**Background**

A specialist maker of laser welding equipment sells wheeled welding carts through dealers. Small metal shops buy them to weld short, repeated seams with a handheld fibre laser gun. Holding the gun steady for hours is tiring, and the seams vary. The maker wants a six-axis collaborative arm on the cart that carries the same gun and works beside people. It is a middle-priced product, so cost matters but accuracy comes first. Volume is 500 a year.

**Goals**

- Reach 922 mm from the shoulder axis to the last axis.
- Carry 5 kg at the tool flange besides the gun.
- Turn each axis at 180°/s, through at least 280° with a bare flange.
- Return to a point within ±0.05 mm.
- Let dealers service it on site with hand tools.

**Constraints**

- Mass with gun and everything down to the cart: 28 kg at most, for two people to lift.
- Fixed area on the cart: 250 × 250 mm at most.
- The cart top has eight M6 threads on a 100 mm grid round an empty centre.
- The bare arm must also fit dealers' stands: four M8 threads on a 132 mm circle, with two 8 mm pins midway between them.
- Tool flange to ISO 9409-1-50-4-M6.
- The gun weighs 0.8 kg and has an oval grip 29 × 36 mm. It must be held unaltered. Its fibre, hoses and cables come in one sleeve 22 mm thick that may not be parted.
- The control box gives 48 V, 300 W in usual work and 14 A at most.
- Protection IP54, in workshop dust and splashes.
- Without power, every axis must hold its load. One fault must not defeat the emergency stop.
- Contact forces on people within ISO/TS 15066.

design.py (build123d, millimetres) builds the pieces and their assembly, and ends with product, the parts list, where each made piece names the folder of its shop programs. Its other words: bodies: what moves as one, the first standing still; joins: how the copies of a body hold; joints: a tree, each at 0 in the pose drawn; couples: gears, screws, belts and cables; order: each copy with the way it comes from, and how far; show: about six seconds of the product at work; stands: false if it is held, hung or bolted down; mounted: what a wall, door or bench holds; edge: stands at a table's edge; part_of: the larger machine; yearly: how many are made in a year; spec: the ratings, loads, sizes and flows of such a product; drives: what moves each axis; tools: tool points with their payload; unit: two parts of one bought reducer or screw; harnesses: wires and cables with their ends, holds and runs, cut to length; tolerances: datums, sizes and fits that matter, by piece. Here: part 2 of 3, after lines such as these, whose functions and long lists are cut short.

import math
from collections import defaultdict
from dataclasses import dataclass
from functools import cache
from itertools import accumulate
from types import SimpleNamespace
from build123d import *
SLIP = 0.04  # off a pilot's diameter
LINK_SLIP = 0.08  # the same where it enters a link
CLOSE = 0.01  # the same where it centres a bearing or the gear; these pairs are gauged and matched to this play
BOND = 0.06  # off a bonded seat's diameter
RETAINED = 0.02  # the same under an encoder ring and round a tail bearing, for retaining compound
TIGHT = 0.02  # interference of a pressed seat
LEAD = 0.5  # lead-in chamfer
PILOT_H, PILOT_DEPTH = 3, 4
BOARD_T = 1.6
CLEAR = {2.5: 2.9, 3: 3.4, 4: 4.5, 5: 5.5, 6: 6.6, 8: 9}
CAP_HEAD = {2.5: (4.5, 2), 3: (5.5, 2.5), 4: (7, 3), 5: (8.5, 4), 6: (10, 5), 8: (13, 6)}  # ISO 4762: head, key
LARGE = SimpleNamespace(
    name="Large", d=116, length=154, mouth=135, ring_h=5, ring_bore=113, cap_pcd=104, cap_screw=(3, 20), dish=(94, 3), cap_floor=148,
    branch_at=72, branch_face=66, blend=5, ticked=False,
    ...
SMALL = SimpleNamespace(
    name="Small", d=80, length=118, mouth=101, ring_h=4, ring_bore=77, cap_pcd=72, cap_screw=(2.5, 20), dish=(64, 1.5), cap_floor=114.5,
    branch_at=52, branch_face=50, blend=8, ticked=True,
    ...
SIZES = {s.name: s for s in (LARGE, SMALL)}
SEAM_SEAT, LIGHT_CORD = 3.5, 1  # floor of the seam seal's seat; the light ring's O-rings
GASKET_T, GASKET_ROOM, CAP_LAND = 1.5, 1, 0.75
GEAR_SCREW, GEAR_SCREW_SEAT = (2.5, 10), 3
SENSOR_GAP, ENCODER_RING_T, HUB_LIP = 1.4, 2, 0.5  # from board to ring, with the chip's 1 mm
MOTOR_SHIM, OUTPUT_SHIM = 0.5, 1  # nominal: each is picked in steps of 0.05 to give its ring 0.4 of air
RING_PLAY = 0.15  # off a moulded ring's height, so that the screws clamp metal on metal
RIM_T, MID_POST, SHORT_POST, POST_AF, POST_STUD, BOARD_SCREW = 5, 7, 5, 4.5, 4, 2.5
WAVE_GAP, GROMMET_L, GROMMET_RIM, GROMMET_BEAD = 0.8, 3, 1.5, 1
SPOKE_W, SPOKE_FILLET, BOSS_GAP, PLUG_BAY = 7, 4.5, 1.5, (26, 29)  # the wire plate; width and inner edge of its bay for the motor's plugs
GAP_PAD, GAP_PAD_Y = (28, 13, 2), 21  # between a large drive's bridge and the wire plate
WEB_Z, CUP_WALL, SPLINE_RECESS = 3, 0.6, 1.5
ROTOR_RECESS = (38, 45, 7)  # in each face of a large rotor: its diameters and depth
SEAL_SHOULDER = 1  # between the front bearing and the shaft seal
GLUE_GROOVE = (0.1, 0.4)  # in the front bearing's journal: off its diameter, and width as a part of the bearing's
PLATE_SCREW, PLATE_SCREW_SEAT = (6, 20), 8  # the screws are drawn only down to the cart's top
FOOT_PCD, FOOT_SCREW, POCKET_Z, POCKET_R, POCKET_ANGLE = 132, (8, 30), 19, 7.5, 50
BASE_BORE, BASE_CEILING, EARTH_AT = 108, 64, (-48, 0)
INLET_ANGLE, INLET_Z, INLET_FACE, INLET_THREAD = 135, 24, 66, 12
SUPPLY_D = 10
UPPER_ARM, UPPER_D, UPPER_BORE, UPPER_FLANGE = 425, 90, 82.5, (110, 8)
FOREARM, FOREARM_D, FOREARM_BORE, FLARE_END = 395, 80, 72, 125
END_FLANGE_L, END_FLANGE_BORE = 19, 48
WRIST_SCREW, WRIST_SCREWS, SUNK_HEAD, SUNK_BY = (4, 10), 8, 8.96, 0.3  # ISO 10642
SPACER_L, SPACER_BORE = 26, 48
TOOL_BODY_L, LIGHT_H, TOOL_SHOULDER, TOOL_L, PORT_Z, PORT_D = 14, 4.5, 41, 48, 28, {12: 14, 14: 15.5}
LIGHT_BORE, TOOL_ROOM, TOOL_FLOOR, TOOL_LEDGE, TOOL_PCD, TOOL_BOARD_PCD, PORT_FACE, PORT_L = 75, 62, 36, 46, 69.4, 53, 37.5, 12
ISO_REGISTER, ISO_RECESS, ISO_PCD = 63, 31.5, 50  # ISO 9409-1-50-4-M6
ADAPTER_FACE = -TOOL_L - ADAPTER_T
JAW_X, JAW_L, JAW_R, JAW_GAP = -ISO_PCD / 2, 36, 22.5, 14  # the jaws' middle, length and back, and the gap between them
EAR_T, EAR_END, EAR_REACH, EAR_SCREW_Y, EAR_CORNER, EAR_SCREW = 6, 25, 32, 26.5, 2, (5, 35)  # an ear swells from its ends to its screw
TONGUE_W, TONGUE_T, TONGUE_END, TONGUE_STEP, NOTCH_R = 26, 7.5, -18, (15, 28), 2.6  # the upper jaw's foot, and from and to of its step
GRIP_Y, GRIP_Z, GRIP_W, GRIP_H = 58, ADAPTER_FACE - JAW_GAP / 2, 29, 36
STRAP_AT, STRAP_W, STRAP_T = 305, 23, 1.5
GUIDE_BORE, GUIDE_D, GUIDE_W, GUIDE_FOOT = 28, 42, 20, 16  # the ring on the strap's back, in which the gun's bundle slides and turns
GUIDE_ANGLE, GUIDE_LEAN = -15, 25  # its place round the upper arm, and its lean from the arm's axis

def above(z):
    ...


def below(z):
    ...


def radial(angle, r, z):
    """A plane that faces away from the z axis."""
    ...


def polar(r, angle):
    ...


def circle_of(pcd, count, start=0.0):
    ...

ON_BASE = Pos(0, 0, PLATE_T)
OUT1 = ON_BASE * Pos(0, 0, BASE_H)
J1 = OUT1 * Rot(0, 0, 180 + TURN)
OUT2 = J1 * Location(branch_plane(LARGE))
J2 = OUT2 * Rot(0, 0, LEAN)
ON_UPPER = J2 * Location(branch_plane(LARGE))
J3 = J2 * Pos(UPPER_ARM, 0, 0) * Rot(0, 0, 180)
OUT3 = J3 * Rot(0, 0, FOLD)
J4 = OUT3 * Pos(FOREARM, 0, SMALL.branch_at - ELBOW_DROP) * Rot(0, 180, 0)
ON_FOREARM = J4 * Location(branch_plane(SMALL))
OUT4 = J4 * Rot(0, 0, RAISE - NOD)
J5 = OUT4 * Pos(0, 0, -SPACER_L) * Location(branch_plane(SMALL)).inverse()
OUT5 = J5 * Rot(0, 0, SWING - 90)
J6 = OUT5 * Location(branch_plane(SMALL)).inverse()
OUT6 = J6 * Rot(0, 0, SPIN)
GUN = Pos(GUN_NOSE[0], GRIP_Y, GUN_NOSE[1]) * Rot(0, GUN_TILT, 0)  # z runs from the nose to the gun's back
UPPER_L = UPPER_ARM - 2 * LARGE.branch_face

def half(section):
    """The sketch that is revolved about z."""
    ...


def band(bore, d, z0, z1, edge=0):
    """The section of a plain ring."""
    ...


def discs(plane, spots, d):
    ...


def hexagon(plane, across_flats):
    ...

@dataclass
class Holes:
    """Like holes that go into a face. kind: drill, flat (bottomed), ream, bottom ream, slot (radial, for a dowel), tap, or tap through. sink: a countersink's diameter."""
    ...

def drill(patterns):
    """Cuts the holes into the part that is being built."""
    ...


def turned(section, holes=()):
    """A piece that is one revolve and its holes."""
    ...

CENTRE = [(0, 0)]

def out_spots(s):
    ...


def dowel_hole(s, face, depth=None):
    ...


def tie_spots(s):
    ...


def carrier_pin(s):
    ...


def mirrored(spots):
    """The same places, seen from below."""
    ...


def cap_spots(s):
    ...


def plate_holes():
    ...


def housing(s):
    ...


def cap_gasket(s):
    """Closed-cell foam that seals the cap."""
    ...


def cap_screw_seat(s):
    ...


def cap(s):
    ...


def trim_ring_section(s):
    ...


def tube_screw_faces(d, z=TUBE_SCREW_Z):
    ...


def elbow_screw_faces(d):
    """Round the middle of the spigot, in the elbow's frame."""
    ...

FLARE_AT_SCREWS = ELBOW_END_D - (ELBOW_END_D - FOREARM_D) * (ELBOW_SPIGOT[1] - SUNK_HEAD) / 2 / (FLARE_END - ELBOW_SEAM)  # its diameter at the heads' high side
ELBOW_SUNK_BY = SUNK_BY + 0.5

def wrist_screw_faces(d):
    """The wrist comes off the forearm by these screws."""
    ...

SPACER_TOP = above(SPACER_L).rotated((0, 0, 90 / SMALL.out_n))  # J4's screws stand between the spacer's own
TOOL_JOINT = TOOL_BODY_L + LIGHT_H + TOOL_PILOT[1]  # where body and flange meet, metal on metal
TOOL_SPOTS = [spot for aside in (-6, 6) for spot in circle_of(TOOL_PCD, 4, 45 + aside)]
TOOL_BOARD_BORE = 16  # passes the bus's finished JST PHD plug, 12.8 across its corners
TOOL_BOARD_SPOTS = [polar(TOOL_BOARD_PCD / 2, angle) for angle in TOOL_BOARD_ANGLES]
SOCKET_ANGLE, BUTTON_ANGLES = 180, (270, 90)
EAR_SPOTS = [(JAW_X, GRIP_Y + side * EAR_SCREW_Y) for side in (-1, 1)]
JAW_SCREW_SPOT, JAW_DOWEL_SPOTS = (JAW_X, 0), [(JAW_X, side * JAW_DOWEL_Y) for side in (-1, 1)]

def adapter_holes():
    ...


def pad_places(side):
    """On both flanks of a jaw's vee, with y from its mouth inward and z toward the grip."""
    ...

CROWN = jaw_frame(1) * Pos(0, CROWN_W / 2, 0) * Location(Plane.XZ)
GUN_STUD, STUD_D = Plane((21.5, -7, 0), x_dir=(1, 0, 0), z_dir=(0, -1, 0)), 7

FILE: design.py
GUIDE_AXIS = Plane((*polar((UPPER_D + GUIDE_D) / 2 + STRAP_T + 1, GUIDE_ANGLE), STRAP_W / 2), x_dir=(*polar(1, GUIDE_ANGLE), 0),
                   z_dir=(*polar(math.tan(math.radians(GUIDE_LEAN)), GUIDE_ANGLE + 90), 1))


@cache
def make_hose_guide():
    """A ring with rounded mouths, on a foot that is riveted to the strap."""
    # Its two halves snap shut round the bundle, and are drawn as one
    with BuildPart() as guide:
        extrude(discs(GUIDE_AXIS, CENTRE, GUIDE_D), GUIDE_W / 2, both=True)
        extrude(discs(GUIDE_AXIS, CENTRE, GUIDE_BORE), GUIDE_W, both=True, mode=Mode.SUBTRACT)
        fillet(guide.edges().filter_by(GeomType.CIRCLE).group_by(SortBy.RADIUS)[0], 5)
        fillet(guide.edges().filter_by(GeomType.CIRCLE).group_by(SortBy.RADIUS)[-1], 1.5)
        extrude(discs(radial(GUIDE_ANGLE, UPPER_D / 2, STRAP_W / 2), CENTRE, GUIDE_FOOT), STRAP_T + 3.5)
        Cylinder(UPPER_D / 2 + STRAP_T, 4 * STRAP_W, mode=Mode.SUBTRACT)
    return guide.part


@cache
def make_strap():
    with BuildPart() as strap:
        revolve(half(band(UPPER_D, UPPER_D + 2 * STRAP_T, 0, STRAP_W)), Axis.Z)
        with Locations((0, UPPER_D / 2, STRAP_W / 2)):  # the gap that the buckle spans
            Box(10, 8, STRAP_W, mode=Mode.SUBTRACT)
    return strap.part


@cache
def make_buckle():
    with BuildPart() as buckle:
        with BuildSketch():
            RectangleRounded(STRAP_W + 4, 14, 3)
            RectangleRounded(STRAP_W, 10, 1, mode=Mode.SUBTRACT)
        extrude(amount=2)
        fillet(buckle.faces().sort_by(Axis.Z)[-1].edges(), 0.8)
    return buckle.part


# ---------------------------------------------------------------- inside a joint: made pieces


def wave_z(s):
    return s.spline[1] - 1, s.spline[2] - 2


def brake_hub_z(s):
    return s.brake[1] + 1, s.brake[2] - 1


def bearing_z(s):
    """Undersides of the front and the rear input bearing."""
    return s.seat[0] - s.bearing[3], s.seat[1] - 2


def levels(s):
    """Top of the rear carrier's rim; undersides of encoder board, drive board and the wire plate's spokes."""
    return tuple(accumulate((s.seat[1] + RIM_T, s.post, BOARD_T + MID_POST, BOARD_T + SHORT_POST)))


def tail_z(s):
    """Underside and top of the cable tube's tail bearing; the wire plate's top."""
    return tuple(accumulate((levels(s)[2] + BOARD_T + BOSS_GAP, s.tail_bearing[3], 0.3 + GROMMET_BEAD + GROMMET_L)))


def track_z(s):
    """Faces of the motor's ring, under the encoder board, and of the output's ring, over it."""
    return levels(s)[1] - SENSOR_GAP, levels(s)[1] + BOARD_T + SENSOR_GAP


def spline_spots(s):
    return circle_of(s.spline_pcd, s.spline_n, 22.5 - 180 / s.spline_n)


def post_spots(s):
    return circle_of(s.post_pcd, 4, 45)


def gear_spots(s):
    """Two screws keep gear and output flange together until they are bolted to their link."""
    return circle_of(s.out_pcd - 2, 2, 90)


def hub_top(s):
    """The output flange's hub holds the seal that keeps the gear's grease out of the rotor shaft's bore."""
    return wave_z(s)[0] - 3.5


def nose_tip(s):
    return hub_top(s) - s.nose[2] + 0.5


def output_flange_section(s):
    rim, top = s.seam_seal[0], s.flange_t + 1  # the seam seal's lip runs on the hard anodised rim
    (_, seal, seal_w), seat, lip = s.nose, s.tail_bearing[1], WEB_Z + GROMMET_L
    hub, end, floor = seal + 4, hub_top(s), hub_top(s) - seal_w
    return [(s.grommet[0], WEB_Z, LEAD), (s.pilot - 6, WEB_Z), (s.pilot - 6, -PILOT_H, LEAD), (s.pilot - LINK_SLIP, -PILOT_H, LEAD), (s.pilot - LINK_SLIP, 0), (rim, 0, LEAD),
            (rim, s.flange_t, 0.3), (s.brim[0] - SLIP, s.flange_t), (s.brim[0] - SLIP, top, 0.3),
            (hub, top), (hub, end, LEAD), (seal, end, LEAD), (seal, floor), (seat, floor, LEAD), (seat, lip), (s.grommet[0], lip)]


def output_flange_holes(s):
    return [Holes(below(0), out_spots(s), CLEAR[s.out_screw[0]], s.flange_t), dowel_hole(s, below(0), s.flange_t),
            Holes(below(0), gear_spots(s), CLEAR[GEAR_SCREW[0]], s.flange_t), Holes(below(0), gear_spots(s), 5, GEAR_SCREW_SEAT, "flat")]


def tube_neck(s):
    return s.tail_bearing[1] - CLOSE


def tube_foot(s):
    """From and to of the end that is pressed into the output flange."""
    return WEB_Z + GROMMET_L, hub_top(s) - s.nose[2] + 0.5


def tube_seat(s):
    """That end's diameter. Its grip clocks the output encoder's ring."""
    return s.tail_bearing[1] + 2 * TIGHT


def cable_tube_section(s):
    """One neck carries the output encoder's ring, on its shoulder, and slides in the tail bearing."""
    (d, bore), (foot, step), shoulder, top = s.tube, tube_foot(s), levels(s)[1], tail_z(s)[1] - 0.5
    seat, bead = tube_seat(s), s.grommet[0] + 1.7
    mouth = [(bore, foot + GROMMET_BEAD + 0.2), (bead, foot + GROMMET_BEAD + 0.2), (bead, foot)] if bead > bore else [(bore, foot, 0.3)]
    return [*mouth, (seat, foot, 0.3), (seat, step), (d, step), (d, shoulder), (tube_neck(s), shoulder), (tube_neck(s), top, 0.3), (bore, top, 0.3)]


def glue_groove(s):
    """Diameter, from and to of the groove that keeps retaining compound under the front bearing; the lands beside it centre the ring."""
    middle, width = s.seat[0] - s.bearing[3] / 2, GLUE_GROOVE[1] * s.bearing[3]
    return s.bearing[1] - GLUE_GROOVE[0], middle - width / 2, middle + width / 2


def rotor_shaft_section(s):
    """The wave generator is pressed on, so that its flat has no play."""
    root, g0, g1 = glue_groove(s)
    (w0, w1), (b0, b1), (groove, clip, _), (tail, t0), t1 = wave_z(s), brake_hub_z(s), s.clip, s.tail, track_z(s)[0] + HUB_LIP
    hub, cam, journal, body, collar = s.hub_d - 0.02, s.hub_d + TIGHT, s.bearing[1] + 0.01, s.rotor_seat - BOND, s.stack[1] + 0.5
    return [(s.shaft_bore, nose_tip(s), 0.3), (s.nose[0], nose_tip(s), 0.4), (s.nose[0], w0 - 3),
            (hub, w0 - 3, 0.3), (hub, w0 - clip - 0.1), (groove, w0 - clip - 0.1), (groove, w0), (cam, w0), (cam, w1),
            (journal, w1, 0.25), (journal, g0), (root, g0), (root, g1), (journal, g1), (journal, s.seat[0]),
            (body, s.seat[0], 0.3), (body, collar), (body + 2, collar), (body + 2, collar + 2), (body, collar + 2),
            (body, bearing_z(s)[1]), (journal, bearing_z(s)[1]), (journal, b0, 0.3), (hub, b0), (hub, b1), (groove, b1), (groove, b1 + clip + 0.1),
            (hub, b1 + clip + 0.1), (hub, t0, 0.3), (tail - RETAINED, t0), (tail - RETAINED, t1, 0.3), (s.shaft_bore, t1, 0.3)]


def shaft_flats(s):
    """From and to of the flats that drive the wave generator and the brake's hub."""
    return [(wave_z(s)[0] - 3, wave_z(s)[1]), (brake_hub_z(s)[0], s.tail[1])]


def rotor_shaft(s):
    with BuildPart() as shaft:
        revolve(half(rotor_shaft_section(s)).rotate(Axis.Z, 180), Axis.Z)
        for z0, z1 in shaft_flats(s):
            with Locations((s.flat, 0, z0)):
                Box(5, s.hub_d, z1 - z0, align=(Align.MIN, Align.CENTER, Align.MIN), mode=Mode.SUBTRACT)
    return shaft.part


def snap_groove(s):
    """Flanks of the groove whose ring keeps the front bearing on its shoulder."""
    return s.seat[0] - 0.05, s.seat[0] + s.snap_ring[1] + 0.05


def front_carrier_section(s):
    """Its pilot centres the circular spline on the front bearing, and its rim the housing.

    The seal's seat opens toward the gear: a sleeve backs the bearing's inner ring through it while the shaft is pressed in."""
    face, top, floor, pilot, rim = s.spline[2], s.seat[0], bearing_z(s)[0], s.spline_pilot - CLOSE, s.carrier_d - CLOSE
    lip, seal, seat = math.ceil(ring_split(s.bearing) + 1), s.seal[0], s.bearing[2] - TIGHT / 2  # an M7 bearing seat
    groove, (g0, g1), nose = s.snap_ring[0], snap_groove(s), face - SPLINE_RECESS + 0.1
    return [(seal, nose, LEAD), (pilot, nose, 0.3), (pilot, face), (rim, face, LEAD), (rim, top, LEAD),
            (groove + 3, top), (groove + 3, g1 + 1.5), (seat, g1 + 1.5, LEAD), (seat, g1), (groove, g1), (groove, g0), (seat, g0), (seat, floor),
            (lip, floor), (lip, floor - SEAL_SHOULDER), (seal, floor - SEAL_SHOULDER)]


def spline_screw_seat(s):
    return s.seat[0] - s.spline_screw[0] - 0.5


def front_carrier_holes(s):
    top, t, d = above(s.seat[0]), s.seat[0] - s.spline[2], s.spline_screw[0]
    return [Holes(top, spline_spots(s), CLEAR[d], t), Holes(top, spline_spots(s), CAP_HEAD[d][0] + 1, s.seat[0] - spline_screw_seat(s), "flat"),
            Holes(top, tie_spots(s), s.tie_screw[0], t, "tap through"), Holes(top, carrier_pin(s), 3, 3.5, "slot")]


def front_carrier(s):
    return turned(front_carrier_section(s), front_carrier_holes(s))


def rear_carrier_section(s):
    face, nose, rim, boss = s.seat[1], bearing_z(s)[1], s.mouth_d - 1, s.brake[0] + 1
    floor = nose + s.bearing[3] + WAVE_GAP
    return [(s.bearing[2] + CLOSE, nose, LEAD), (s.stop_d - CLOSE, nose, 0.3), (s.stop_d - CLOSE, face), (rim, face, LEAD), (rim, face + RIM_T, 0.3), (boss, face + RIM_T),
            (boss, s.brake[1], 0.3), (s.seal[0] - 1, s.brake[1]), (s.seal[0] - 1, floor), (s.bearing[2] + CLOSE, floor)]


def rear_carrier_holes(s):
    rim = above(levels(s)[0])
    return [Holes(rim, tie_spots(s), CLEAR[s.tie_screw[0]], RIM_T), Holes(rim, post_spots(s), BOARD_SCREW, RIM_T, "tap through"),
            Holes(rim, carrier_pin(s), 3, RIM_T + 0.3, "slot"),
            Holes(above(s.brake[1]), circle_of(s.brake_pcd, 3), s.brake_screw[0], s.brake[1] - bearing_z(s)[1], "tap through")]


def lead_slot(s):
    """Radius of its round end's centre, and width, of the slot for the motor's leads."""
    return s.stop_d / 2 - 6, 6


def rear_carrier(s):
    start, width = lead_slot(s)
    with BuildPart() as carrier:
        revolve(half(rear_carrier_section(s)), Axis.Z)
        with BuildSketch():
            SlotCenterPoint((0, s.d / 2), (0, start), width)
        extrude(amount=s.length, mode=Mode.SUBTRACT)
        drill(rear_carrier_holes(s))
    return carrier.part


def wire_plate_rim(s):
    """Top of the spokes' ends, which stay under the cap's lip."""
    return min(tail_z(s)[2], s.mouth - 2.8)


def wire_plate_section(s):
    """The housing's mouth centres the ends of its spokes, and so the tail bearing in its hub."""
    (foot, floor, top), under, rim, seat = tail_z(s), levels(s)[3], wire_plate_rim(s), s.tail_bearing[2] + RETAINED
    pilot, shoulder, wall = s.mouth_d - CLOSE, s.tail_bearing[2] - 1.4, top - GROMMET_L
    ends = [(pilot, rim), (s.mouth_d - 3, rim), (s.mouth_d - 3, top)] if rim < top else [(pilot, top)]
    return [(seat, foot, 0.3), (s.plate_boss, foot), (s.plate_boss, under), (pilot, under, 0.3), *ends, (s.grommet[0], top), (s.grommet[0], wall),
            (shoulder, wall), (shoulder, floor), (seat, floor)]


def wire_plate_windows(s):
    """Between its four spokes. On a large joint one quarter is left standing, to take the bridge's heat to the housing."""
    with BuildSketch(mode=Mode.PRIVATE) as windows:
        Circle(s.mouth_d / 2 + 3 * SPOKE_FILLET)
        Circle(s.tail_bearing[2] / 2 + 2, mode=Mode.SUBTRACT)
        with PolarLocations(0, 2, 45, 180):
            Rectangle(2 * s.d, SPOKE_W, mode=Mode.SUBTRACT)
        if s is LARGE:
            Polygon((0, 0), (s.d, s.d), (-s.d, s.d), align=None, mode=Mode.SUBTRACT)
            with Locations((0, PLUG_BAY[1])):
                Rectangle(PLUG_BAY[0], PLUG_BAY[0], align=(Align.CENTER, Align.MIN))
        fillet(windows.vertices(), SPOKE_FILLET)
    return windows.sketch


def wire_plate_holes(s):
    return [Holes(below(levels(s)[3]), post_spots(s), CLEAR[BOARD_SCREW], tail_z(s)[2] - levels(s)[3])]


def wire_plate(s):
    with BuildPart() as plate:
        revolve(half(wire_plate_section(s)), Axis.Z)
        extrude(wire_plate_windows(s), s.length, dir=(0, 0, 1), mode=Mode.SUBTRACT)
        drill(wire_plate_holes(s))
    return plate.part


def circuit_board(d, bore, screws, flats=None):
    """A round board; flats gives the distance at each angle of the straight sides where wires and plugs pass."""
    with BuildPart() as board:
        with BuildSketch():
            Circle(d / 2)
            for angle, flat in (flats or {}).items():
                with Locations(Location(polar(flat + d / 2, angle), angle)):
                    Rectangle(d, d, mode=Mode.SUBTRACT)
            Circle(bore / 2, mode=Mode.SUBTRACT)
            with Locations(*screws):
                Circle(2.7 / 2, mode=Mode.SUBTRACT)
        extrude(amount=BOARD_T)
    return board.part


def plugs(s):
    """Places of a drive board's sockets: bus through the bore, bus through the branch, motor, brake, encoder, on a large board the fused bus to the wrist,
    data through the bore, data through the branch, and the winding's thermistor."""
    inset, encoder_y, data_in, data_out, sensor_x = (7, -32, (-23, 11), (32.5, -16), -10) if s is LARGE else (5, -20, (-22, -10.6), (22, -10.6), -9)
    r = s.board_flat - inset
    return {"J1": (-r, 0), "J2": (s.branch_flat - inset, 0), "J3": (0, r - 0.5), "J4": (8, 0.5 - r), "J5": (-6, encoder_y), "J6": (-23, 0),
            "J7": data_in, "J8": data_out, "J9": (sensor_x, r + 1)}


# Pin by pin: the supply takes four pairs of Micro-Fit contacts in the arm, and three pairs of JST PHD contacts in the wrist.
# Ground lies between +48V and the stop circuit's pins, and one way stays empty.
BUS_NETS = {"Large": ["+48V", "+48V", "GND", "GND", "GATE_FEED", None, "+48V", "+48V", "GND", "GND", "BRAKE_FEED", "PULSE_ENABLE"],
            "Small": ["+48V", "+48V", "+48V", "GND", "GND", "GND", "GATE_FEED", "BRAKE_FEED", None, "PULSE_ENABLE"]}
DATA_NETS, WINDING_NETS = ["CANH", "CANL"], ["WINDING", "GND"]
PHASES, BRAKE_NETS = ["U", "V", "W"], ["BRAKE_FEED", "BRAKE"]
ENCODER_NETS = ["+5V", "GND", "SCK", "MISO", "MOSI", "CS_MOTOR", "CS_OUTPUT"]
TOOL_NETS = ["TOOL_24V", "GND", "DO0", "DO1", "DI0", "DI1", "AI", "AO"]
TOOL_PLUGS = {"J1": (13, 0), "J2": (-12.5, 0), "J3": (0, 13), "J4": (0, -13), "J5": (-9, 16)}


def drive_board(s):
    return circuit_board(s.mouth_d - 1, s.board_bore - 1, post_spots(s), {0: s.branch_flat, 90: s.board_flat, 270: s.board_flat})


def encoder_board(s):
    return circuit_board(s.mouth_d - 1, s.board_bore, post_spots(s), dict.fromkeys((0, 90, 180, 270), round(post_spots(s)[0][0] + 5)))


@cache
def make_tool_board():
    return circuit_board(TOOL_ROOM - 1, TOOL_BOARD_BORE, TOOL_BOARD_SPOTS)


@cache
def make_large_housing():
    return housing(LARGE)


@cache
def make_small_housing():
    return housing(SMALL)


@cache
def make_large_cap():
    return cap(LARGE)


@cache
def make_small_cap():
    return cap(SMALL)


@cache
def make_large_cap_gasket():
    return cap_gasket(LARGE)


@cache
def make_small_cap_gasket():
    return cap_gasket(SMALL)


@cache
def make_large_trim_ring():
    return turned(trim_ring_section(LARGE))


@cache
def make_small_trim_ring():
    return turned(trim_ring_section(SMALL))


@cache
def make_large_output_flange():
    return turned(output_flange_section(LARGE), output_flange_holes(LARGE))


@cache
def make_small_output_flange():
    return turned(output_flange_section(SMALL), output_flange_holes(SMALL))


@cache
def make_large_cable_tube():
    return turned(cable_tube_section(LARGE))


@cache
def make_small_cable_tube():
    return turned(cable_tube_section(SMALL))


@cache
def make_large_rotor_shaft():
    return rotor_shaft(LARGE)


@cache
def make_small_rotor_shaft():
    return rotor_shaft(SMALL)


@cache
def make_large_front_carrier():
    return front_carrier(LARGE)


@cache
def make_small_front_carrier():
    return front_carrier(SMALL)


@cache
def make_large_rear_carrier():
    return rear_carrier(LARGE)


@cache
def make_small_rear_carrier():
    return rear_carrier(SMALL)


@cache
def make_large_wire_plate():
    return wire_plate(LARGE)


@cache
def make_small_wire_plate():
    return wire_plate(SMALL)


@cache
def make_large_drive_board():
    return drive_board(LARGE)


@cache
def make_small_drive_board():
    return drive_board(SMALL)


@cache
def make_large_encoder_board():
    return encoder_board(LARGE)


@cache
def make_small_encoder_board():
    return encoder_board(SMALL)


# ---------------------------------------------------------------- inside a joint: bought units


def flatted_bore(s, z):
    with BuildSketch(above(z), mode=Mode.PRIVATE) as bore:
        Circle(s.hub_d / 2)
        with Locations((s.flat + 0.02, 0)):
            Rectangle(5, s.hub_d, align=(Align.MIN, Align.CENTER), mode=Mode.SUBTRACT)
    return bore.sketch


def raceway(s, play=0):
    """The V in which the crossed rollers run."""
    d, mid, depth = s.race[0] - play, (s.brim[1] + s.race[1]) / 2, (s.race[1] - s.brim[1]) / 5
    return [(d, mid - depth), (d + 2 * depth, mid), (d, mid + depth)]


@cache
def make_flexspline(size):
    s = SIZES[size]
    (bore, top), rim = s.brim, wave_z(s)[1]
    return turned([(bore, s.flange_t), (s.gear_d, s.flange_t), (s.gear_d, top), (s.cup_d, top), (s.cup_d, rim), (s.cup_d - 2 * CUP_WALL, rim),
                   (s.cup_d - 2 * CUP_WALL, top - CUP_WALL), (bore, top - CUP_WALL)],
                  [Holes(above(top), out_spots(s), CLEAR[s.out_screw[0]], top), Holes(above(top), gear_spots(s), CLEAR[GEAR_SCREW[0]], top)])


def outer_ring_holes(s):
    return Holes(below(s.brim[1]), gear_spots(s), GEAR_SCREW[0], 7)


@cache
def make_roller_outer_ring(size):
    s = SIZES[size]
    (d, top), foot = s.race, s.brim[1]
    return turned([(d, foot), (s.gear_d, foot), (s.gear_d, top, 0.3), (d, top), *raceway(s)[::-1]],
                  [Holes(above(top), out_spots(s), CLEAR[s.out_screw[0]], top), outer_ring_holes(s)])


def inner_ring_holes(s):
    return Holes(above(s.spline[1]), spline_spots(s), s.spline_screw[0], 10)


@cache
def make_roller_inner_ring(size):
    s = SIZES[size]
    d, foot, top = s.race[0] - SLIP, s.brim[1] + 1, s.spline[1]
    return turned([(s.cup_d + 2, foot), (d, foot), *raceway(s, SLIP), (d, top), (s.cup_d + 2, top)], [inner_ring_holes(s)])


@cache
def make_circular_spline(size):
    s = SIZES[size]
    (d, foot, top), bore = s.spline, s.cup_d + 0.2
    return turned([(bore, foot), (d, foot), (d, top, 0.3), (s.spline_pilot, top, 0.3), (s.spline_pilot, top - SPLINE_RECESS), (bore, top - SPLINE_RECESS)],
                  [Holes(above(top), spline_spots(s), CLEAR[s.spline_screw[0]], top)])


@cache
def make_wave_generator(size):
    """The oval cam with its flexible bearing."""
    s = SIZES[size]
    (z0, z1), r = wave_z(s), s.cup_d / 2 - CUP_WALL - 0.1
    with BuildPart() as cam:
        with BuildSketch(above(z0)):
            Ellipse(r, r * (1 - 2 / s.ratio))
        extrude(amount=z1 - z0)
        for face in (z0, z1):
            revolve(half(band(1.6 * r, 1.88 * r, face - 1, face + 1)), Axis.Z, mode=Mode.SUBTRACT)
        extrude(flatted_bore(s, z0), z1 - z0, dir=(0, 0, 1), mode=Mode.SUBTRACT)
    return cam.part


@cache
def make_stator(size):
    s = SIZES[size]
    (d, bore), yoke = s.stator, s.stop_d - 2
    with BuildPart() as stator:
        revolve(half(band(bore + 1, yoke, *s.turns, 1)), Axis.Z)
        with PolarLocations(d / 2, 12, 15):  # gaps between the twelve coils
            Box(d / 2, 1.2, 2 * s.length, mode=Mode.SUBTRACT)
        revolve(half(band(bore, d - BOND, *s.stack)), Axis.Z)
    return stator.part


@cache
def make_rotor(size):
    """Magnets on a steel hub; the large hub is turned out to a web."""
    s = SIZES[size]
    (hub, rim, deep), ends = ROTOR_RECESS, (s.stack[0] - 0.5, s.stack[1] + 0.5)
    with BuildPart() as rotor:
        revolve(half(band(s.rotor_seat, s.stator[1] - 1, *ends, 0.3)), Axis.Z)
        for z in ends if s is LARGE else ():
            revolve(half(band(hub, rim, z - deep, z + deep)), Axis.Z, mode=Mode.SUBTRACT)
    return rotor.part


def ring_split(bearing):
    _, bore, d, _ = bearing
    return round(bore + 0.32 * (d - bore), 1)


def ball_track(bearing, play=0):
    """The groove by which the balls locate one ring on the other."""
    d, deep, mid, w = ring_split(bearing) + play, (bearing[2] - bearing[1]) / 9, bearing[3] / 2, 1 - play / 2
    return [(d, mid - w), (d - deep, mid - w + 0.2), (d - deep, mid + w - 0.2), (d, mid + w)]


@cache
def make_bearing_inner(bearing):
    ring = band(bearing[1], ring_split(bearing), 0, bearing[3], 0.3)
    return turned([*ring[:2], *ball_track(bearing), *ring[2:]])


@cache
def make_bearing_outer(bearing):
    _, bore, d, w = bearing
    balls, ring = ring_split(bearing) + 0.1, d + bore - ring_split(bearing)
    return turned([(balls, 0.3), (ring, 0.3), (ring, 0), (d, 0, 0.3), (d, w, 0.3), (ring, w), (ring, w - 0.3), (balls, w - 0.3), *ball_track(bearing, 0.1)[::-1]])


@cache
def make_wave_washer(size):
    s = SIZES[size]
    return turned(band(ring_split(s.bearing) + 0.6, s.bearing[2] - 0.8, 0, WAVE_GAP + 0.2))  # the room that its waves take, pressed 0.2 into the carrier


def lip_seal(shaft, d, w, wall=0.8):
    """Its lip points up, toward the grease or the dust."""
    return turned([(shaft + 1, 0), (d + 0.1, 0, 0.3), (d + 0.1, w - 0.2), (d - 2 * wall, w - 0.2), (d - 2 * wall, 1), (shaft + 3 * wall, 1),
                   (shaft + 2 * wall, w - 0.5), (shaft - 0.3, w - 1)])


@cache
def make_seam_ring(size):
    """A light, greased lip without a spring: some 0.5 Nm of drag on a large joint and 0.2 on a small one."""
    return lip_seal(*SIZES[size].seam_seal, wall=0.55)


@cache
def make_shaft_seal(size):
    s = SIZES[size]
    return lip_seal(s.bearing[1], *s.seal)


@cache
def make_nose_seal(size):
    return lip_seal(*SIZES[size].nose)


def split_ring(bore, d, t, gap, lug=0):
    with BuildPart() as ring:
        with BuildSketch():
            Circle(d / 2)
            if lug:
                r = (bore + lug) / 2
                with Locations(*[polar(r, side * math.degrees((gap + 0.8 * lug) / 2 / r)) for side in (-1, 1)]):
                    Circle(lug / 2 - 0.05)
                    Circle(lug / 5, mode=Mode.SUBTRACT)
            Circle(bore / 2, mode=Mode.SUBTRACT)
            Rectangle(d, gap, align=(Align.MIN, Align.CENTER), mode=Mode.SUBTRACT)
        extrude(amount=t)
    return ring.part


@cache
def make_circlip(size):
    groove, t, width = SIZES[size].clip
    return split_ring(groove, groove + 2 * width, t, 2, SIZES[size].lug)


@cache
def make_snap_ring(size):
    groove, t, width = SIZES[size].snap_ring
    return split_ring(groove - 2 * width, groove, t, 5)


def brake_disc(s):
    """Diameter, underside and top of the friction disc."""
    return s.brake_pcd - 7, s.brake[2] - 3.5, s.brake[2] - 1.5


@cache
def make_brake_body(size):
    """Coil body, armature, spacers and cover plate, drawn released."""
    s = SIZES[size]
    (d, z0, z1), (_, under, over), bore, spots = s.brake, brake_disc(s), s.hub_d + 7, circle_of(s.brake_pcd, 3)
    with BuildPart() as brake:
        revolve(half(band(bore, d, z0, under - 1.8, 0.3)), Axis.Z)
        revolve(half(band(bore, d, under - 1.6, under - 0.1)), Axis.Z)
        revolve(half(band(math.ceil(s.hub_d + 2 * s.lug + 2), d, over + 0.1, z1)), Axis.Z)  # the spread circlip passes the cover plate
        extrude(discs(above(z0), spots, s.brake_screw[0] + 2.5), z1 - z0, dir=(0, 0, 1))
        drill([Holes(above(z1), spots, CLEAR[s.brake_screw[0]], z1 - z0)])
    return brake.part


@cache
def make_brake_disc(size):
    s = SIZES[size]
    (z0, z1), (d, under, over) = brake_hub_z(s), brake_disc(s)
    with BuildPart() as disc:
        revolve(half(band(0, s.hub_d + 6, z0, z1)), Axis.Z)
        revolve(half(band(0, d, under, over)), Axis.Z)
        extrude(flatted_bore(s, z0), z1 - z0, dir=(0, 0, 1), mode=Mode.SUBTRACT)
    return disc.part


@cache
def make_motor_encoder_ring(size):
    s = SIZES[size]
    bore, foot, d, face = s.tail[0], s.tail[1] + MOTOR_SHIM, s.motor_ring[2], track_z(s)[0]
    return turned([(bore, foot, 0.2), (bore + 6, foot), (bore + 6, face - ENCODER_RING_T), (d, face - ENCODER_RING_T), (d, face),
                   (bore + 3, face), (bore + 3, face + HUB_LIP), (bore, face + HUB_LIP)])


@cache
def make_output_encoder_ring(size):
    """Its hub reaches down into the encoder board, to the shim on the cable tube's shoulder."""
    s = SIZES[size]
    bore, hub, d, foot, face = tube_neck(s) + RETAINED, s.board_bore - 1, s.output_ring[2], levels(s)[1] + OUTPUT_SHIM, track_z(s)[1]
    return turned([(bore, foot), (hub, foot, 0.3), (hub, face), (d, face), (d, face + ENCODER_RING_T), (bore, face + ENCODER_RING_T)])


def shims(s):
    """Bore, diameter and nominal thickness of the shim under each encoder ring."""
    return {"motor": (s.tail[0], s.tail[0] + 4, MOTOR_SHIM), "output": (s.tail_bearing[1], s.board_bore - 1, OUTPUT_SHIM)}

@cache
def make_shim(bore, d, t):
    return turned(band(bore + 0.1, d, 0, t))


@cache
def make_gap_pad():
    """Soft filler, drawn at its free thickness; the wire plate squeezes it by a quarter."""
    with BuildPart() as pad:
        Box(*GAP_PAD, align=(Align.CENTER, Align.CENTER, Align.MIN))
    return pad.part


# ---------------------------------------------------------------- standard parts


@cache
def make_cap_screw(d, length):
    head, key = CAP_HEAD[d]
    with BuildPart() as screw:
        revolve(half([(0, -length), (d, -length), (d, 0), (head, 0), (head, d, d / 10), (0, d)]), Axis.Z)
        extrude(hexagon(above(d), key), -0.55 * d, mode=Mode.SUBTRACT)
    return screw.part


@cache
def make_adapter_screw():
    """ISO 7380 M6x10."""
    with BuildPart() as screw:
        revolve(half([(0, -10), (6, -10), (6, 0), (10.5, 0), (10.5, 0.6), (8.5, 2.2), (5.5, 3.3), (0, 3.3)]), Axis.Z)
        extrude(hexagon(above(3.3), 4), -2, mode=Mode.SUBTRACT)
    return screw.part


@cache
def make_sunk_screw(d, length):
    with BuildPart() as screw:
        revolve(half([(0, -length), (d, -length), (d, (d - SUNK_HEAD) / 2), (SUNK_HEAD, 0), (0, 0)]), Axis.Z)
        extrude(hexagon(Plane.XY, 2.5), -1.8, mode=Mode.SUBTRACT)
    return screw.part


@cache
def make_dowel(d, length):
    return turned(band(0, d, 0, length, 0.3))


def stud_length(length):
    """The long standoffs stand on the rear carrier's rim, and their studs end short of the housing under it."""
    return POST_STUD if length in (SMALL.post, LARGE.post) else POST_STUD + 1


@cache
def make_standoff(length):
    with BuildPart() as post:
        extrude(hexagon(Plane.XY, POST_AF), length)
        extrude(discs(Plane.XY, CENTRE, BOARD_SCREW), -stud_length(length))
        drill([Holes(above(length), CENTRE, BOARD_SCREW, min(POST_STUD + 1, length - 1))])
    return post.part


@cache
def make_o_ring(bore, cord):
    with BuildPart() as ring:
        Torus((bore + cord) / 2, cord / 2)
    return ring.part


@cache
def make_grommet(size):
    """z = 0 is the face that its rim lies on; its bead snaps out behind the wall."""
    (d, bore), end = SIZES[size].grommet, -GROMMET_L - GROMMET_BEAD
    return turned([(bore, end, 0.5), (d + 1.6, end, 0.7), (d + 1.6, -GROMMET_L), (d + 0.3, -GROMMET_L), (d + 0.3, 0), (d + 5, 0),
                   (d + 5, GROMMET_RIM, 0.5), (bore, GROMMET_RIM, 1)])


@cache
def make_base_socket():
    """z = 0 is the seat in the base's wall."""
    with BuildPart() as socket:
        revolve(half([(0, -INLET_THREAD), (16, -INLET_THREAD), (16, 0), (17, 0), (17, 12, 0.5), (13, 12), (13, 5), (0, 5)]), Axis.Z)
        extrude(hexagon(Plane.XY, 19), 3)
    return socket.part


PLUG_BOOT = 30
PLUG_EXIT = radial(108, PLUG_BOOT, 23)  # along the base's wall and down toward the plate


@cache
def make_supply_plug():
    with BuildPart() as plug:
        revolve(half([(0, 12), (17, 12), (17, 4), (21, 4, 0.5), (21, 14, 0.5), (18, 14), (18, 32, 3), (0, 32)]), Axis.Z)
        revolve(PLUG_EXIT * half([(0, -PLUG_BOOT), (16, -PLUG_BOOT), (SUPPLY_D + 2, 0), (0, 0)]), Axis(PLUG_EXIT.origin, PLUG_EXIT.z_dir))
    return plug.part

# ---------------------------------------------------------------- copies, joins and order of assembly

PLACES, BODIES, JOINS, MODULES = defaultdict(list), defaultdict(list), [], {}
LINKS = ["base", "shoulder", "upper arm", "forearm", "wrist 1", "wrist 2", "tool end"]


def copy_of(piece, place, body):
    PLACES[piece].append(place)
    BODIES[body].append(name := f"{piece}-{len(PLACES[piece])}")
    return name


def point(frame, x=0.0, y=0.0, z=0.0):
    return [round(v, 3) for v in (frame * Pos(x, y, z)).position]


def way(frame, x=0.0, y=0.0, z=1.0):
    return [round(v, 6) for v in ((frame * Pos(x, y, z)).position - frame.position).normalized()]


def put(copies, frame=None, travel=0):
    """A step: the copies come along the frame's z, from its far side if travel is negative."""
    step = {"put": [copies] if isinstance(copies, str) else list(copies)}
    return step | {"from": way(frame, z=travel), "travel": abs(travel)} if travel else step


def stretched(copy):
    """A step for a rubber ring."""
    return {"put": [copy], "in_place": "opened"}  # it is stretched over its seat, not parted


def group(name, steps, frame=None, travel=0):
    return [{"group": name, "steps": steps}, put("@" + name, frame, travel)]


def screws(size, frame, spots, z, body):
    return [copy_of("Screw M{:g}x{}".format(*size), frame * Pos(x, y, z), body) for x, y in spots]


def dowel(d, frame, x, z, body, seat, y=0):
    """A pin twice as long as thick, pressed half way into the seat."""
    JOINS.append([name := copy_of(f"Dowel {d}x{2 * d}", frame * Pos(x, y, z - d), body), seat, "press"])
    return name


def joint(n, s, at, out, link, driven, neighbour):
    """Builds joint n up on its neighbour. at and link are the housing's frame and body, out and driven the output's.

    The gear is bolted to the neighbour first, with all its output screws in the open; the housing then goes over it and is held by its tie screws.
    It comes apart the same way from the cap's end, at any angle and with neither power nor a lifted brake."""
    rotor, (rim, encoder_z, drive_z, _), (tail_foot, _, plate_top), posts = f"J{n} rotor", levels(s), tail_z(s), post_spots(s)

    def fixed(piece, z=0.0, body=link, turn=0):
        return copy_of(f"{s.name} {piece}", at * Pos(0, 0, z) * Rot(0, 0, turn), body)

    def output(piece, place=Pos()):
        return copy_of(f"{s.name} {piece}", out * place, driven)

    def standoffs(length, spots, z):
        return [copy_of(f"Standoff {length}", at * Pos(x, y, z), link) for x, y in spots]

    def carrier_dowel(z):
        (x, y), = carrier_pin(s)
        return dowel(3, at, x, z, link, shell, y)

    def down(copies):
        return put(copies, at, s.length)

    def up(copies):
        return put(copies, at, -s.length)

    shell, stator, front, rear, brake = map(fixed, ("housing", "stator", "front carrier", "rear carrier", "brake body"))
    flange, tube, flexspline, output_ring = output("output flange"), output("cable tube"), output("flexspline"), output("output encoder ring")
    shaft, magnets, wave, disc, motor_ring = (fixed(piece, body=rotor) for piece in ("rotor shaft", "rotor", "wave generator", "brake disc", "motor encoder ring"))
    bearings = [(fixed("bearing inner ring", z, rotor), fixed("bearing outer ring", z)) for z in bearing_z(s)]
    seal, nose_seal = copy_of(f"{s.name} shaft seal", at * Location(below(bearing_z(s)[0] - SEAL_SHOULDER)), link), output("nose seal", Pos(0, 0, hub_top(s) - s.nose[2]))
    encoder, drive, plate = fixed("encoder board", encoder_z), fixed("drive board", drive_z), fixed("wire plate")
    tail = output("tail bearing inner ring", Pos(0, 0, tail_foot)), fixed("tail bearing outer ring", tail_foot)
    grommets = output("grommet", Location(below(WEB_Z))), fixed("grommet", plate_top)
    pads = [copy_of("Thermal pad", at * Pos(0, GAP_PAD_Y, drive_z + BOARD_T), link)] if s is LARGE else []
    seam_ring = copy_of(f"{s.name} seam ring", at * Location(below(SEAM_SEAT)), link)
    # Stator and magnets are bonded for good. The encoder rings and the brake's hub take a low-strength retainer and pull off for a change of brake
    JOINS.extend([a, b, "glue"] for a, b in ((stator, shell), (magnets, shaft), (disc, shaft), (motor_ring, shaft), (output_ring, tube), *((pad, plate) for pad in pads)))
    # High-strength retaining compound, good to 150 C, holds the front bearing on its shaft against the wave generator's thrust, and the tail bearing in its warm plate.
    JOINS.extend([a, b, "glue"] for a, b in ((bearings[0][0], shaft), (tail[1], plate)))
    # The grommets are also held by their rims and beads
    JOINS.extend([a, b, "press"] for a, b in ((bearings[0][0], shaft), (bearings[1][0], shaft), (bearings[0][1], front), (seal, front), (tube, flange),
                                              (wave, shaft), (seam_ring, shell), (nose_seal, flange), (grommets[0], flange), (grommets[1], plate)))
    steps = [
        down(dowel(s.dowel, out, s.out_pcd / 2, 0, driven, neighbour)),
        *group(f"J{n} gear", [put(flange), down(tube), down(nose_seal), up(grommets[0]), down(seam_ring),
                              down([flexspline, output("roller bearing outer ring"), fixed("roller bearing inner ring"), fixed("circular spline")]),
                              up(keepers := screws(GEAR_SCREW, out * Location(below(GEAR_SCREW_SEAT)), gear_spots(s), 0, driven))], at, s.length),
        # Class 12.9, M4 to 4.5 Nm (5.6 kN) and M3 to 1.8 Nm (3 kN): friction then carries 510 and 115 Nm.
        down(screws(s.out_screw, out, out_spots(s), s.race[1], driven)),
        *group(f"J{n} input", [put(front), down(bearings[0]), down(fixed("snap ring", s.seat[0])),
                               *group(f"J{n} shaft", [put(shaft), up(magnets), down(bearings[1])], at, s.length),
                               up(seal), up(wave), up(fixed("circlip", wave_z(s)[0] - s.clip[1], rotor))], at, s.length),
        down(screws(s.spline_screw, at, spline_spots(s), spline_screw_seat(s), link)),
        # The housing is warmed to 60 C, so that both carriers slip in freely; a split feeler in the seam backs the seam ring while it goes down.
        *group(f"J{n} housing", [put(shell), up(stator), up(carrier_dowel(s.seat[0])), down(carrier_dowel(s.seat[1]))], at, s.length),
        down(fixed("wave washer", bearing_z(s)[1] + s.bearing[3])),
        down(rear),
        down(screws(s.tie_screw, at, tie_spots(s), rim, link)),
        down([brake, disc]),
        down(screws(s.brake_screw, at, circle_of(s.brake_pcd, 3), s.brake[2], link)),
        down(fixed("circlip", brake_hub_z(s)[1], rotor)),
        down(standoffs(s.post, posts, rim)),
        down(fixed("motor ring shim", s.tail[1], rotor)),  # picked by depth gauge, from the standoffs' tops to the shaft's shoulder
        down(motor_ring),
        down(encoder),
        down(standoffs(MID_POST, posts, encoder_z + BOARD_T)),
        down(output("output ring shim", Pos(0, 0, encoder_z))),  # likewise, from the read head to the tube's shoulder
        down(output_ring),
        down(drive),
        down(standoffs(SHORT_POST, posts, drive_z + BOARD_T)),
        *group(f"J{n} wire plate", [put(plate), up(tail), down(grommets[1]), *map(up, pads)], at, s.length),  # with thermal grease on its rim
        down(screws((BOARD_SCREW, 8), at, posts, plate_top, link)),
    ]
    closing = [down(fixed("cap gasket", s.mouth - GASKET_ROOM)), down(fixed("trim ring", s.mouth)), down(fixed("cap")),
               down([copy_of(f"{s.name} cap screw", at * Pos(x, y, cap_screw_seat(s)), link) for x, y in cap_spots(s)])]
    MODULES[n] = SimpleNamespace(s=s, at=at, out=out, link=link, housing=shell, stator=stator, magnets=magnets, wave=wave, flexspline=flexspline, brake=brake,
                                 encoder=encoder, drive=drive, grommets=grommets, gear_done=keepers[-1], last=steps[-1]["put"][-1], closing=closing)
    return steps


def foot():
    """J1 is built on the base, and plugged from below, before the base is bolted down."""
    plate, base = copy_of("Mounting plate", Pos(), "base"), copy_of("Base", ON_BASE, "base")
    return [
        put(plate),
        put([copy_of("Plate screw", Pos(x, y, PLATE_SCREW_SEAT), "base") for x, y in plate_holes()[0].spots], ON_BASE, 30),
        put([dowel(8, ON_BASE, x, -2, "base", plate, y) for x, y in circle_of(FOOT_PCD, 2, 135)], ON_BASE, 30),
        *group("base", [put(base), put(copy_of("Base socket", INLET, "base"), INLET, 30), put(screws((4, 8), EARTH, CENTRE, 0, "base"), EARTH, 80),
                        *joint(1, LARGE, J1, OUT1, "shoulder", "base", base)], ON_BASE, 30),
        *({"put": [copy_of("Foot screw", ON_BASE * Pos(x, y, POCKET_Z), "base")], "path": [[0, 0, FOOT_SCREW[1] + 10], [2 * x, 2 * y, 0]]}
          for x, y in circle_of(FOOT_PCD, 4)),  # J1's branch is turned aside for the driver
    ]


def upper_arm():
    """Each flange is screwed to its housing first; the tube is then bonded over both spigots and screwed from the side, under the collars."""
    s, link, far = LARGE, "upper arm", ON_UPPER * Location(below(UPPER_L))
    tube, elbow = copy_of("Upper arm tube", ON_UPPER, link), copy_of("Elbow bend", OUT3, "forearm")
    collars = [copy_of("Collar", end, link) for end in (ON_UPPER, far)]
    JOINS.extend([collar, tube, "press"] for collar in collars)

    def flange_on(n, end):
        JOINS.append([flange := copy_of("Upper arm flange", end, link), tube, "glue"])
        return [put(dowel(s.dowel, end, s.out_pcd / 2, 0, link, MODULES[n].housing), end, 20), put(flange, end, 20),
                put(screws((4, 16), end, out_spots(s), UPPER_FLANGE[1], link), end, 50)]

    def tube_screws(end):
        heads = [end * Location(face) for face in tube_screw_faces(UPPER_D - 2 * SUNK_BY)]
        return [put(copy_of("Tube screw", head, link), head, 30) for head in heads]

    return [
        *flange_on(2, ON_UPPER),
        put(tube, ON_UPPER, 40),
        *tube_screws(ON_UPPER),
        *group("elbow", [put(elbow), *joint(3, s, J3, OUT3, link, "forearm", elbow), *flange_on(3, far)], ON_UPPER, 40),
        *tube_screws(far),
        *map(stretched, collars),  # closed rings: stretched onto the tube before it is fitted, and only slid over the screws now
    ]


def wrist():
    s, seat = SMALL, OUT4 * Pos(0, 0, -SPACER_L)
    body, spacer = copy_of("Tool end body", OUT6, "tool end"), copy_of("Wrist spacer", seat, "wrist 1")
    flange, tube = copy_of("Forearm flange", ON_FOREARM, "forearm"), copy_of("Forearm tube", ON_FOREARM, "forearm")
    wrist_1 = joint(4, s, J4, seat * Location(SPACER_TOP), "forearm", "wrist 1", spacer)
    wrist_2 = joint(5, s, J5, OUT5, "wrist 1", "wrist 2", "Small housing-3")
    wrist_3 = joint(6, s, J6, OUT6, "wrist 2", "tool end", body)
    heads = [ON_FOREARM * Location(face) for face in wrist_screw_faces(FOREARM_D - 2 * SUNK_BY)]
    elbow_heads = [OUT3 * Location(face) for face in elbow_screw_faces(FLARE_AT_SCREWS - 2 * ELBOW_SUNK_BY)]
    JOINS.append([tube, "Elbow bend-1", "glue"])
    steps = [
        put(body), *wrist_3, *wrist_2,
        put(dowel(s.dowel, seat, s.out_pcd / 2, 0, "wrist 1", MODULES[5].housing), seat, 20),
        put(spacer, seat, 20),
        put(screws(s.out_screw, seat, out_spots(s), END_FLANGE_L, "wrist 1"), seat, 40),
        *wrist_1,
        put(dowel(s.dowel, ON_FOREARM, s.out_pcd / 2, 0, "forearm", MODULES[4].housing), ON_FOREARM, 20),
        put(flange, ON_FOREARM, 20),
        put(screws(s.out_screw, ON_FOREARM, out_spots(s), END_FLANGE_L, "forearm"), ON_FOREARM, 40),
    ]
    return [
        put(tube, ON_FOREARM, -60),
        *(put(copy_of("Elbow screw", head, "forearm"), head, 20) for head in elbow_heads),
        *group("wrist", steps, ON_FOREARM, -40),
        *(put(copy_of("Wrist screw", head, "forearm"), head, 20) for head in heads),
    ]


def tool_end():
    link, under = "tool end", OUT6 * Rot(180, 0, 0)
    ports = [(piece, OUT6 * Location(radial(a, PORT_FACE, -PORT_Z))) for piece, a in zip(("Tool socket", "Button", "Button"), (SOCKET_ANGLE, *BUTTON_ANGLES))]
    return [
        put(dowel(SMALL.dowel, OUT6, TOOL_PCD / 2, -TOOL_JOINT, link, "Tool end body-1"), under, 20),
        put(copy_of("Tool board", under * Pos(0, 0, TOOL_BODY_L), link), under, 30),
        put(screws((BOARD_SCREW, 6), under, TOOL_BOARD_SPOTS, TOOL_BODY_L + BOARD_T, link), under, 30),
        *(put(copy_of(piece, under * Pos(0, 0, TOOL_BODY_L + z), link), under, 30)
          for piece, z in (("Light ring seal", 0.4 * LIGHT_CORD), ("Light ring", RING_PLAY / 2), ("Light ring seal", LIGHT_H - 0.4 * LIGHT_CORD))),
        *group("tool flange", [put(copy_of("Tool flange", OUT6, link)), *(put(copy_of(piece, at, link), at, 20) for piece, at in ports)], under, 30),
        put(screws((3, 25), under, mirrored(TOOL_SPOTS), TOOL_SHOULDER - 3, link), under, 40),
    ]


def gun():
    link, under, nose = "tool end", OUT6 * Rot(180, 0, 0), OUT6 * GUN
    adapter, upper, lower = (copy_of(piece, OUT6, link) for piece in ("Gun adapter", "Upper jaw", "Lower jaw"))
    liners = [[(copy_of("Jaw liner", OUT6 * place, link), OUT6 * place) for place in pad_places(side)] for side in (1, -1)]
    unit = [*(copy_of(piece, nose, link) for piece in ("Gun body", "Gun lock nut", "Gun barrel", "Gun nozzle")), copy_of("Gun trigger", OUT6, link),
            copy_of("Gun stud", nose * Location(GUN_STUD), link)]
    strap = [copy_of("Strap", STRAP, "upper arm"), copy_of("Buckle", STRAP * Location(radial(90, UPPER_D / 2 + 1.2, STRAP_W / 2)), "upper arm")]
    JOINS.extend([pad, jaw, "glue"] for pads, jaw in zip(liners, (upper, lower)) for pad, _ in pads)
    JOINS.append([crown := copy_of("Crown liner", OUT6 * CROWN, link), upper, "glue"])
    JOINS.append([strap[0], "Upper arm tube-1", "tie"])

    def padded(jaw, pads, mouth):
        """Each pad comes in through the jaw's mouth and then onto its pegs."""
        return [put(jaw), *({"put": [pad], "path": [[3 * v for v in way(place)], [30 * v for v in way(mouth)]]} for pad, place in pads)]

    return [
        put(dowel(6, OUT6, ISO_PCD / 2, -TOOL_L, link, "Tool flange-1"), under, 20),
        put(adapter, under, 20),
        put([copy_of("Adapter screw", under * Pos(x, y, -ADAPTER_FACE - adapter_holes()[1].depth), link) for x, y in circle_of(ISO_PCD, 4, 45)], under, 20),
        put([dowel(4, OUT6, x, ADAPTER_FACE, link, adapter, y) for x, y in JAW_DOWEL_SPOTS], under, 20),
        *group("upper jaw", [*padded(upper, liners[0], under), put(crown, under, 30)], under, 60),
        put(screws((6, 16), under, mirrored([JAW_SCREW_SPOT]), TONGUE_T - ADAPTER_FACE, link), under, 30),
        {"put": unit, "path": [[5 * v for v in way(under)], [150 * v for v in way(nose, z=-1)]]},
        *group("lower jaw", padded(lower, liners[1], OUT6), under, 40),
        put(screws(EAR_SCREW, under, mirrored(EAR_SPOTS), JAW_GAP / 2 + EAR_T - GRIP_Z, link), under, 50),  # to 2 Nm
        {"put": strap[:1], "in_place": "tied"},
        put(strap[1], PLACES["Buckle"][0], 30),
        put(copy_of("Hose guide", STRAP, "upper arm"), STRAP * Location(radial(GUIDE_ANGLE, 0, 0)), 30),
    ]


INLET = ON_BASE * Location(radial(INLET_ANGLE, INLET_FACE, INLET_Z))
EARTH = ON_BASE * Location(below(BASE_CEILING)) * Pos(*EARTH_AT)
STRAP = ON_UPPER * Pos(0, 0, STRAP_AT - LARGE.branch_face)
ORDER = [*foot(), *joint(2, LARGE, J2, OUT2, "upper arm", "shoulder", "Large housing-1"), *upper_arm(), *wrist(), *tool_end()]
ORDER += [step for m in MODULES.values() for step in m.closing] + gun() + [put(copy_of("Supply plug", INLET, "base"), INLET, 30)]


# ---------------------------------------------------------------- wiring

# Rails from the control box, through the base socket:
#   +48V          14 A (300 W in usual work), with an electronic breaker at 15 A, on 4 x AWG20 and four 5 A contacts a pole (two of 9 A in the base socket).
#                 The controller plans its moves within that. The brake chopper lies on the arm's side of breaker and contactor.
#                 The drives' diodes hold a surge under 88 V, and the parts on this rail bear 100 V.
#                 The wrist and tool take 6.3 A at most, through a 7 A fuse on J3's board, on 9 A of contacts and 3 x AWG22.
#   BRAKE_FEED    48 V, 0.75 A, fused 1.5 A: the only supply of the six brake coils.
#   GATE_FEED     24 V, 0.2 A, fused 0.5 A: safe torque off, channel A; the only supply of the six gate drivers.
#   PULSE_ENABLE  24 V, 10 mA, fused 0.1 A: safe torque off, channel B; without it a buffer on each drive blocks the PWM, enable and brake lines.
# Stop:   each channel of the emergency stop opens its own conductor, and both open BRAKE_FEED. Either channel alone takes the torque off without firmware,
#         while encoders and CAN stay alive. Each drive measures both channels; the control box pulses them in turn, and a short to +48V or between them bars a restart.
# Rails on the boards: 5 V, 0.4 A and from it 3.3 V, 0.25 A on each drive board and the tool board; 24 V, 1.5 A on the tool board, through its 2 A fuse.
# Bus:    the four rails run from board to board (J1 through the joint's bore, J2 through its branch, J6 from elbow to wrist): "Inlet", "Bus 1" to "Bus 7".
# Data:   CAN FD has a twisted 120 ohm pair and plugs of its own (J7, J8), ended in the control box and on the tool board: "Inlet", "Data 1" to "Data 7".
# Joints: motor on the drive board's bridge (J3), brake on its low-side switch (J4), both encoders on its SPI port (J5), the winding's thermistor on an
#         analogue input (J9): "Motor n", "Brake n", "Encoder n", "Thermistor n". A drive cuts its current back from 110 C in the winding or 90 C at the bridge.
# Tool:   the M12 socket on the tool board's J2, the two buttons on its inputs J3 and J4. The gun is fed by the laser source through "Gun bundle".

# Free lengths, wire sizes and the motor's current.
LEADS = {"Large": SimpleNamespace(motor=87, thermistor=72, brake=66, encoder=23, bore=129, top=53, data_bore=127, data_top=44, wire="AWG16", amps=10.5),
         "Small": SimpleNamespace(motor=75, thermistor=66, brake=59, encoder=17, bore=98, top=38, data_bore=98, data_top=40, wire="AWG22", amps=2)}
# Each length of the bus: free length in its link, its plugs, power wire, other wires, amps. All are loose, fine-stranded torsion wires in PTFE.
BUS = {1: (85, "Large", "AWG20", "AWG26", 14), 2: (100, "Large", "AWG20", "AWG26", 14), 3: (495, "Large", "AWG20", "AWG26", 14),
       4: (480, "Small", "AWG22", "AWG22", 6.3), 5: (115, "Small", "AWG24", "AWG26", 4.5), 6: (90, "Small", "AWG24", "AWG26", 2.7),
       7: (55, "Small", "AWG24", "AWG26", 0.9)}
DATA, DATA_WIRE = {1: 85, 2: 92, 3: 475, 4: 478, 5: 108, 6: 82, 7: 60}, "AWG28"  # the pair's free length in each link; it is twisted with a lay of 15 mm
BUS_COLOURS = {"+48V": "red", "GND": "black", "CANH": "yellow", "CANL": "green", "BRAKE_FEED": "blue", "GATE_FEED": "orange", "PULSE_ENABLE": "violet", "PE": "green-yellow"}
SIDE_AMPS = {"CANH": 0.05, "CANL": 0.05, "BRAKE_FEED": 0.75, "GATE_FEED": 0.2, "PULSE_ENABLE": 0.01}
INLET_NETS = ["+48V", "+48V", "GND", "GND", "GATE_FEED", "BRAKE_FEED", "PULSE_ENABLE", *DATA_NETS, "PE"]  # the socket comes with two leads on each power pin
INLET_LEAD, WRIST_FEED_TOP, BASE_PLUG_AT, BASE_DATA_AT = 90, 38, (-12, 0, 24), (-12, 0, 38)
TAPE_DEPTH = 55  # from an arm tube's mouth
EARTH_LEAD, SOCKET_LEAD, BUTTON_LEAD, SUPPLY_LEAD, BUNDLE_LEAD = 80, 40, 40, 315, 1590
# In the gun's sleeve: fibre, shielding gas, cooling flow and return, control cable, work clamp lead.
BUNDLE = [("black armoured fibre", 5), ("black PU hose 8x5", 8), ("black PU hose 8x5", 8), ("black PU hose 8x5", 8), ("black 12x0.25 screened robot cable", 8),
          ("black 2x0.75 robot cable", 6)]
# The bundle's way from the gun down behind J2's housing and up to the hose guide, and from there down behind the cart.
BUNDLE_LOOP = [[-165, -50, 395], [-180, 35, 290], [-205, 90, 170], [-240, 170, 85], [-265, 235, 160], [-235, 200, 300]]
BUNDLE_DROP = [[-180, 275, 440], [-165, 355, 335], [-130, 410, 195], [-55, 380, 60]]
COLOURS = ["red", "black", "yellow", "green", "blue", "white", "orange", "grey"]
UNDER = OUT6 * Rot(180, 0, 0)


def points(frame, *spots):
    return [point(frame, *spot) for spot in spots]


def lead(name, after, first, second, way_between, nets, wire, amps):
    """A harness of one run, pin to like pin; amps are those of its first wires."""
    return {"name": name, "after": after, "ends": {"a": first, "b": second}, "runs": [["a", *way_between, "b"]],
            "wires": [[net, f"a.{k + 1}", f"b.{k + 1}", f"{wire} {COLOURS[k]}", *amps[k:k + 1]] for k, net in enumerate(nets)]}


def joint_leads(n, m):
    s, sizes, (rim, encoder_z, drive_z, _), at = m.s, LEADS[m.s.name], levels(m.s), plugs(m.s)
    edge, crest = s.board_flat + 3, s.cap_floor - 6
    motor = {"on": m.stator, "by": "lead", "at": point(m.at, 0, lead_slot(s)[0] + 1, s.turns[1]), "out": way(m.at, 0, 1, 1), "row": way(m.at, 1, 0, 0), "pitch": 1.75}
    sensor = motor | {"at": point(m.at, 0, lead_slot(s)[0] - 2, s.turns[1]), "pitch": 1}
    brake = {"on": m.brake, "by": "lead", "at": point(m.at, 0, -s.brake[0] / 2, s.brake[1] + 4), "out": way(m.at, 0, -1, 0), "row": way(m.at, 1, 0, 0), "pitch": 1.2}
    motor_way = points(m.at, (0, edge - 4, rim - 1), (0, edge + 2, rim + 10), (0, edge, drive_z), (3, edge, crest - 4), (2, (edge + at["J3"][1]) / 2, crest))
    sensor_way = points(m.at, (-1, edge - 5, rim + 0.5), (-5, edge - 1, rim + 10), (-7, edge - 1, drive_z), (at["J9"][0] + 1, (edge + at["J9"][1]) / 2, drive_z + 13))
    brake_way = points(m.at, (0, -edge - 2, s.brake[2]), (2, -edge, drive_z), (5, (at["J4"][1] - edge) / 2, drive_z + 16))
    encoder_way = points(m.at, (at["J5"][0], -edge, (encoder_z + drive_z) / 2 + 3))
    return [
        lead(f"Motor {n}", m.last, motor, {"board": m.drive, "ref": "J3", "fitted_in_place": True}, [sizes.motor, *motor_way], PHASES, f"{sizes.wire} PTFE", [sizes.amps] * 3),
        lead(f"Thermistor {n}", m.last, sensor, {"board": m.drive, "ref": "J9"}, [sizes.thermistor, *sensor_way], WINDING_NETS, "AWG30 PTFE", [0.001] * 2),
        lead(f"Brake {n}", m.last, brake, {"board": m.drive, "ref": "J4"}, [sizes.brake, *brake_way], BRAKE_NETS, "AWG26 PTFE", [0.15] * 2),
        lead(f"Encoder {n}", m.encoder, {"board": m.encoder, "ref": "J1"}, {"board": m.drive, "ref": "J5", "after": m.drive}, [sizes.encoder, *encoder_way],
             ENCODER_NETS, "AWG30 PTFE", [0.03] * 2),
    ]


def socket_of(n, data, side):
    """The plug on joint n's board for the bus or the data pair, toward its "bore" or its "branch". Like plugs carry the same nets on the same pins."""
    ref = {"bore": "J7" if data else "J6" if n == 3 else "J1", "branch": "J8" if data else "J2"}[side]
    return {"board": MODULES[n].drive, "ref": ref, "keyed": "interchangeable: same nets on the same pins"}


def twisted(*via):
    return {"via": list(via), "cover": "twisted"}


def through_bore(n, data):
    """From joint n's output to its board: end, holds and runs. The two grommets spread the twist over the whole tube.

    The wires are drawn through the tube on the bench. The joint is built up over their crimped ends, which then snap into this plug's housing."""
    m, end = MODULES[n], socket_of(n, data, "bore")
    sizes, (x, y) = LEADS[m.s.name], plugs(m.s)[end["ref"]]
    # The slit grommets are closed round the wires and then pressed home
    aside = m.s.grommet[1] / 2 if data else -0.8  # pair and bus lie side by side
    holds = {"link": {"by": m.grommets[0], "at": point(m.at, 0, aside, WEB_Z + GROMMET_L / 4), "along": way(m.at)},
             "top": {"by": m.grommets[1], "at": point(m.at, 0, aside, tail_z(m.s)[2] - GROMMET_L / 4), "along": way(m.at), "after": m.last}}
    bore, top = (sizes.data_bore, sizes.data_top) if data else (sizes.bore, WRIST_FEED_TOP if n == 3 else sizes.top)
    run = ["link", bore, *points(m.at, *((0, 1.6 * aside, k * m.s.mouth / 4) for k in (1, 2, 3))), "top", top, point(m.at, x / 2, y / 2, m.s.cap_floor - (7 if data else 4)), "bore"]
    return {"bore": end | {"fitted_in_place": True, "after": m.last}}, holds, [twisted(*run) if data else run]
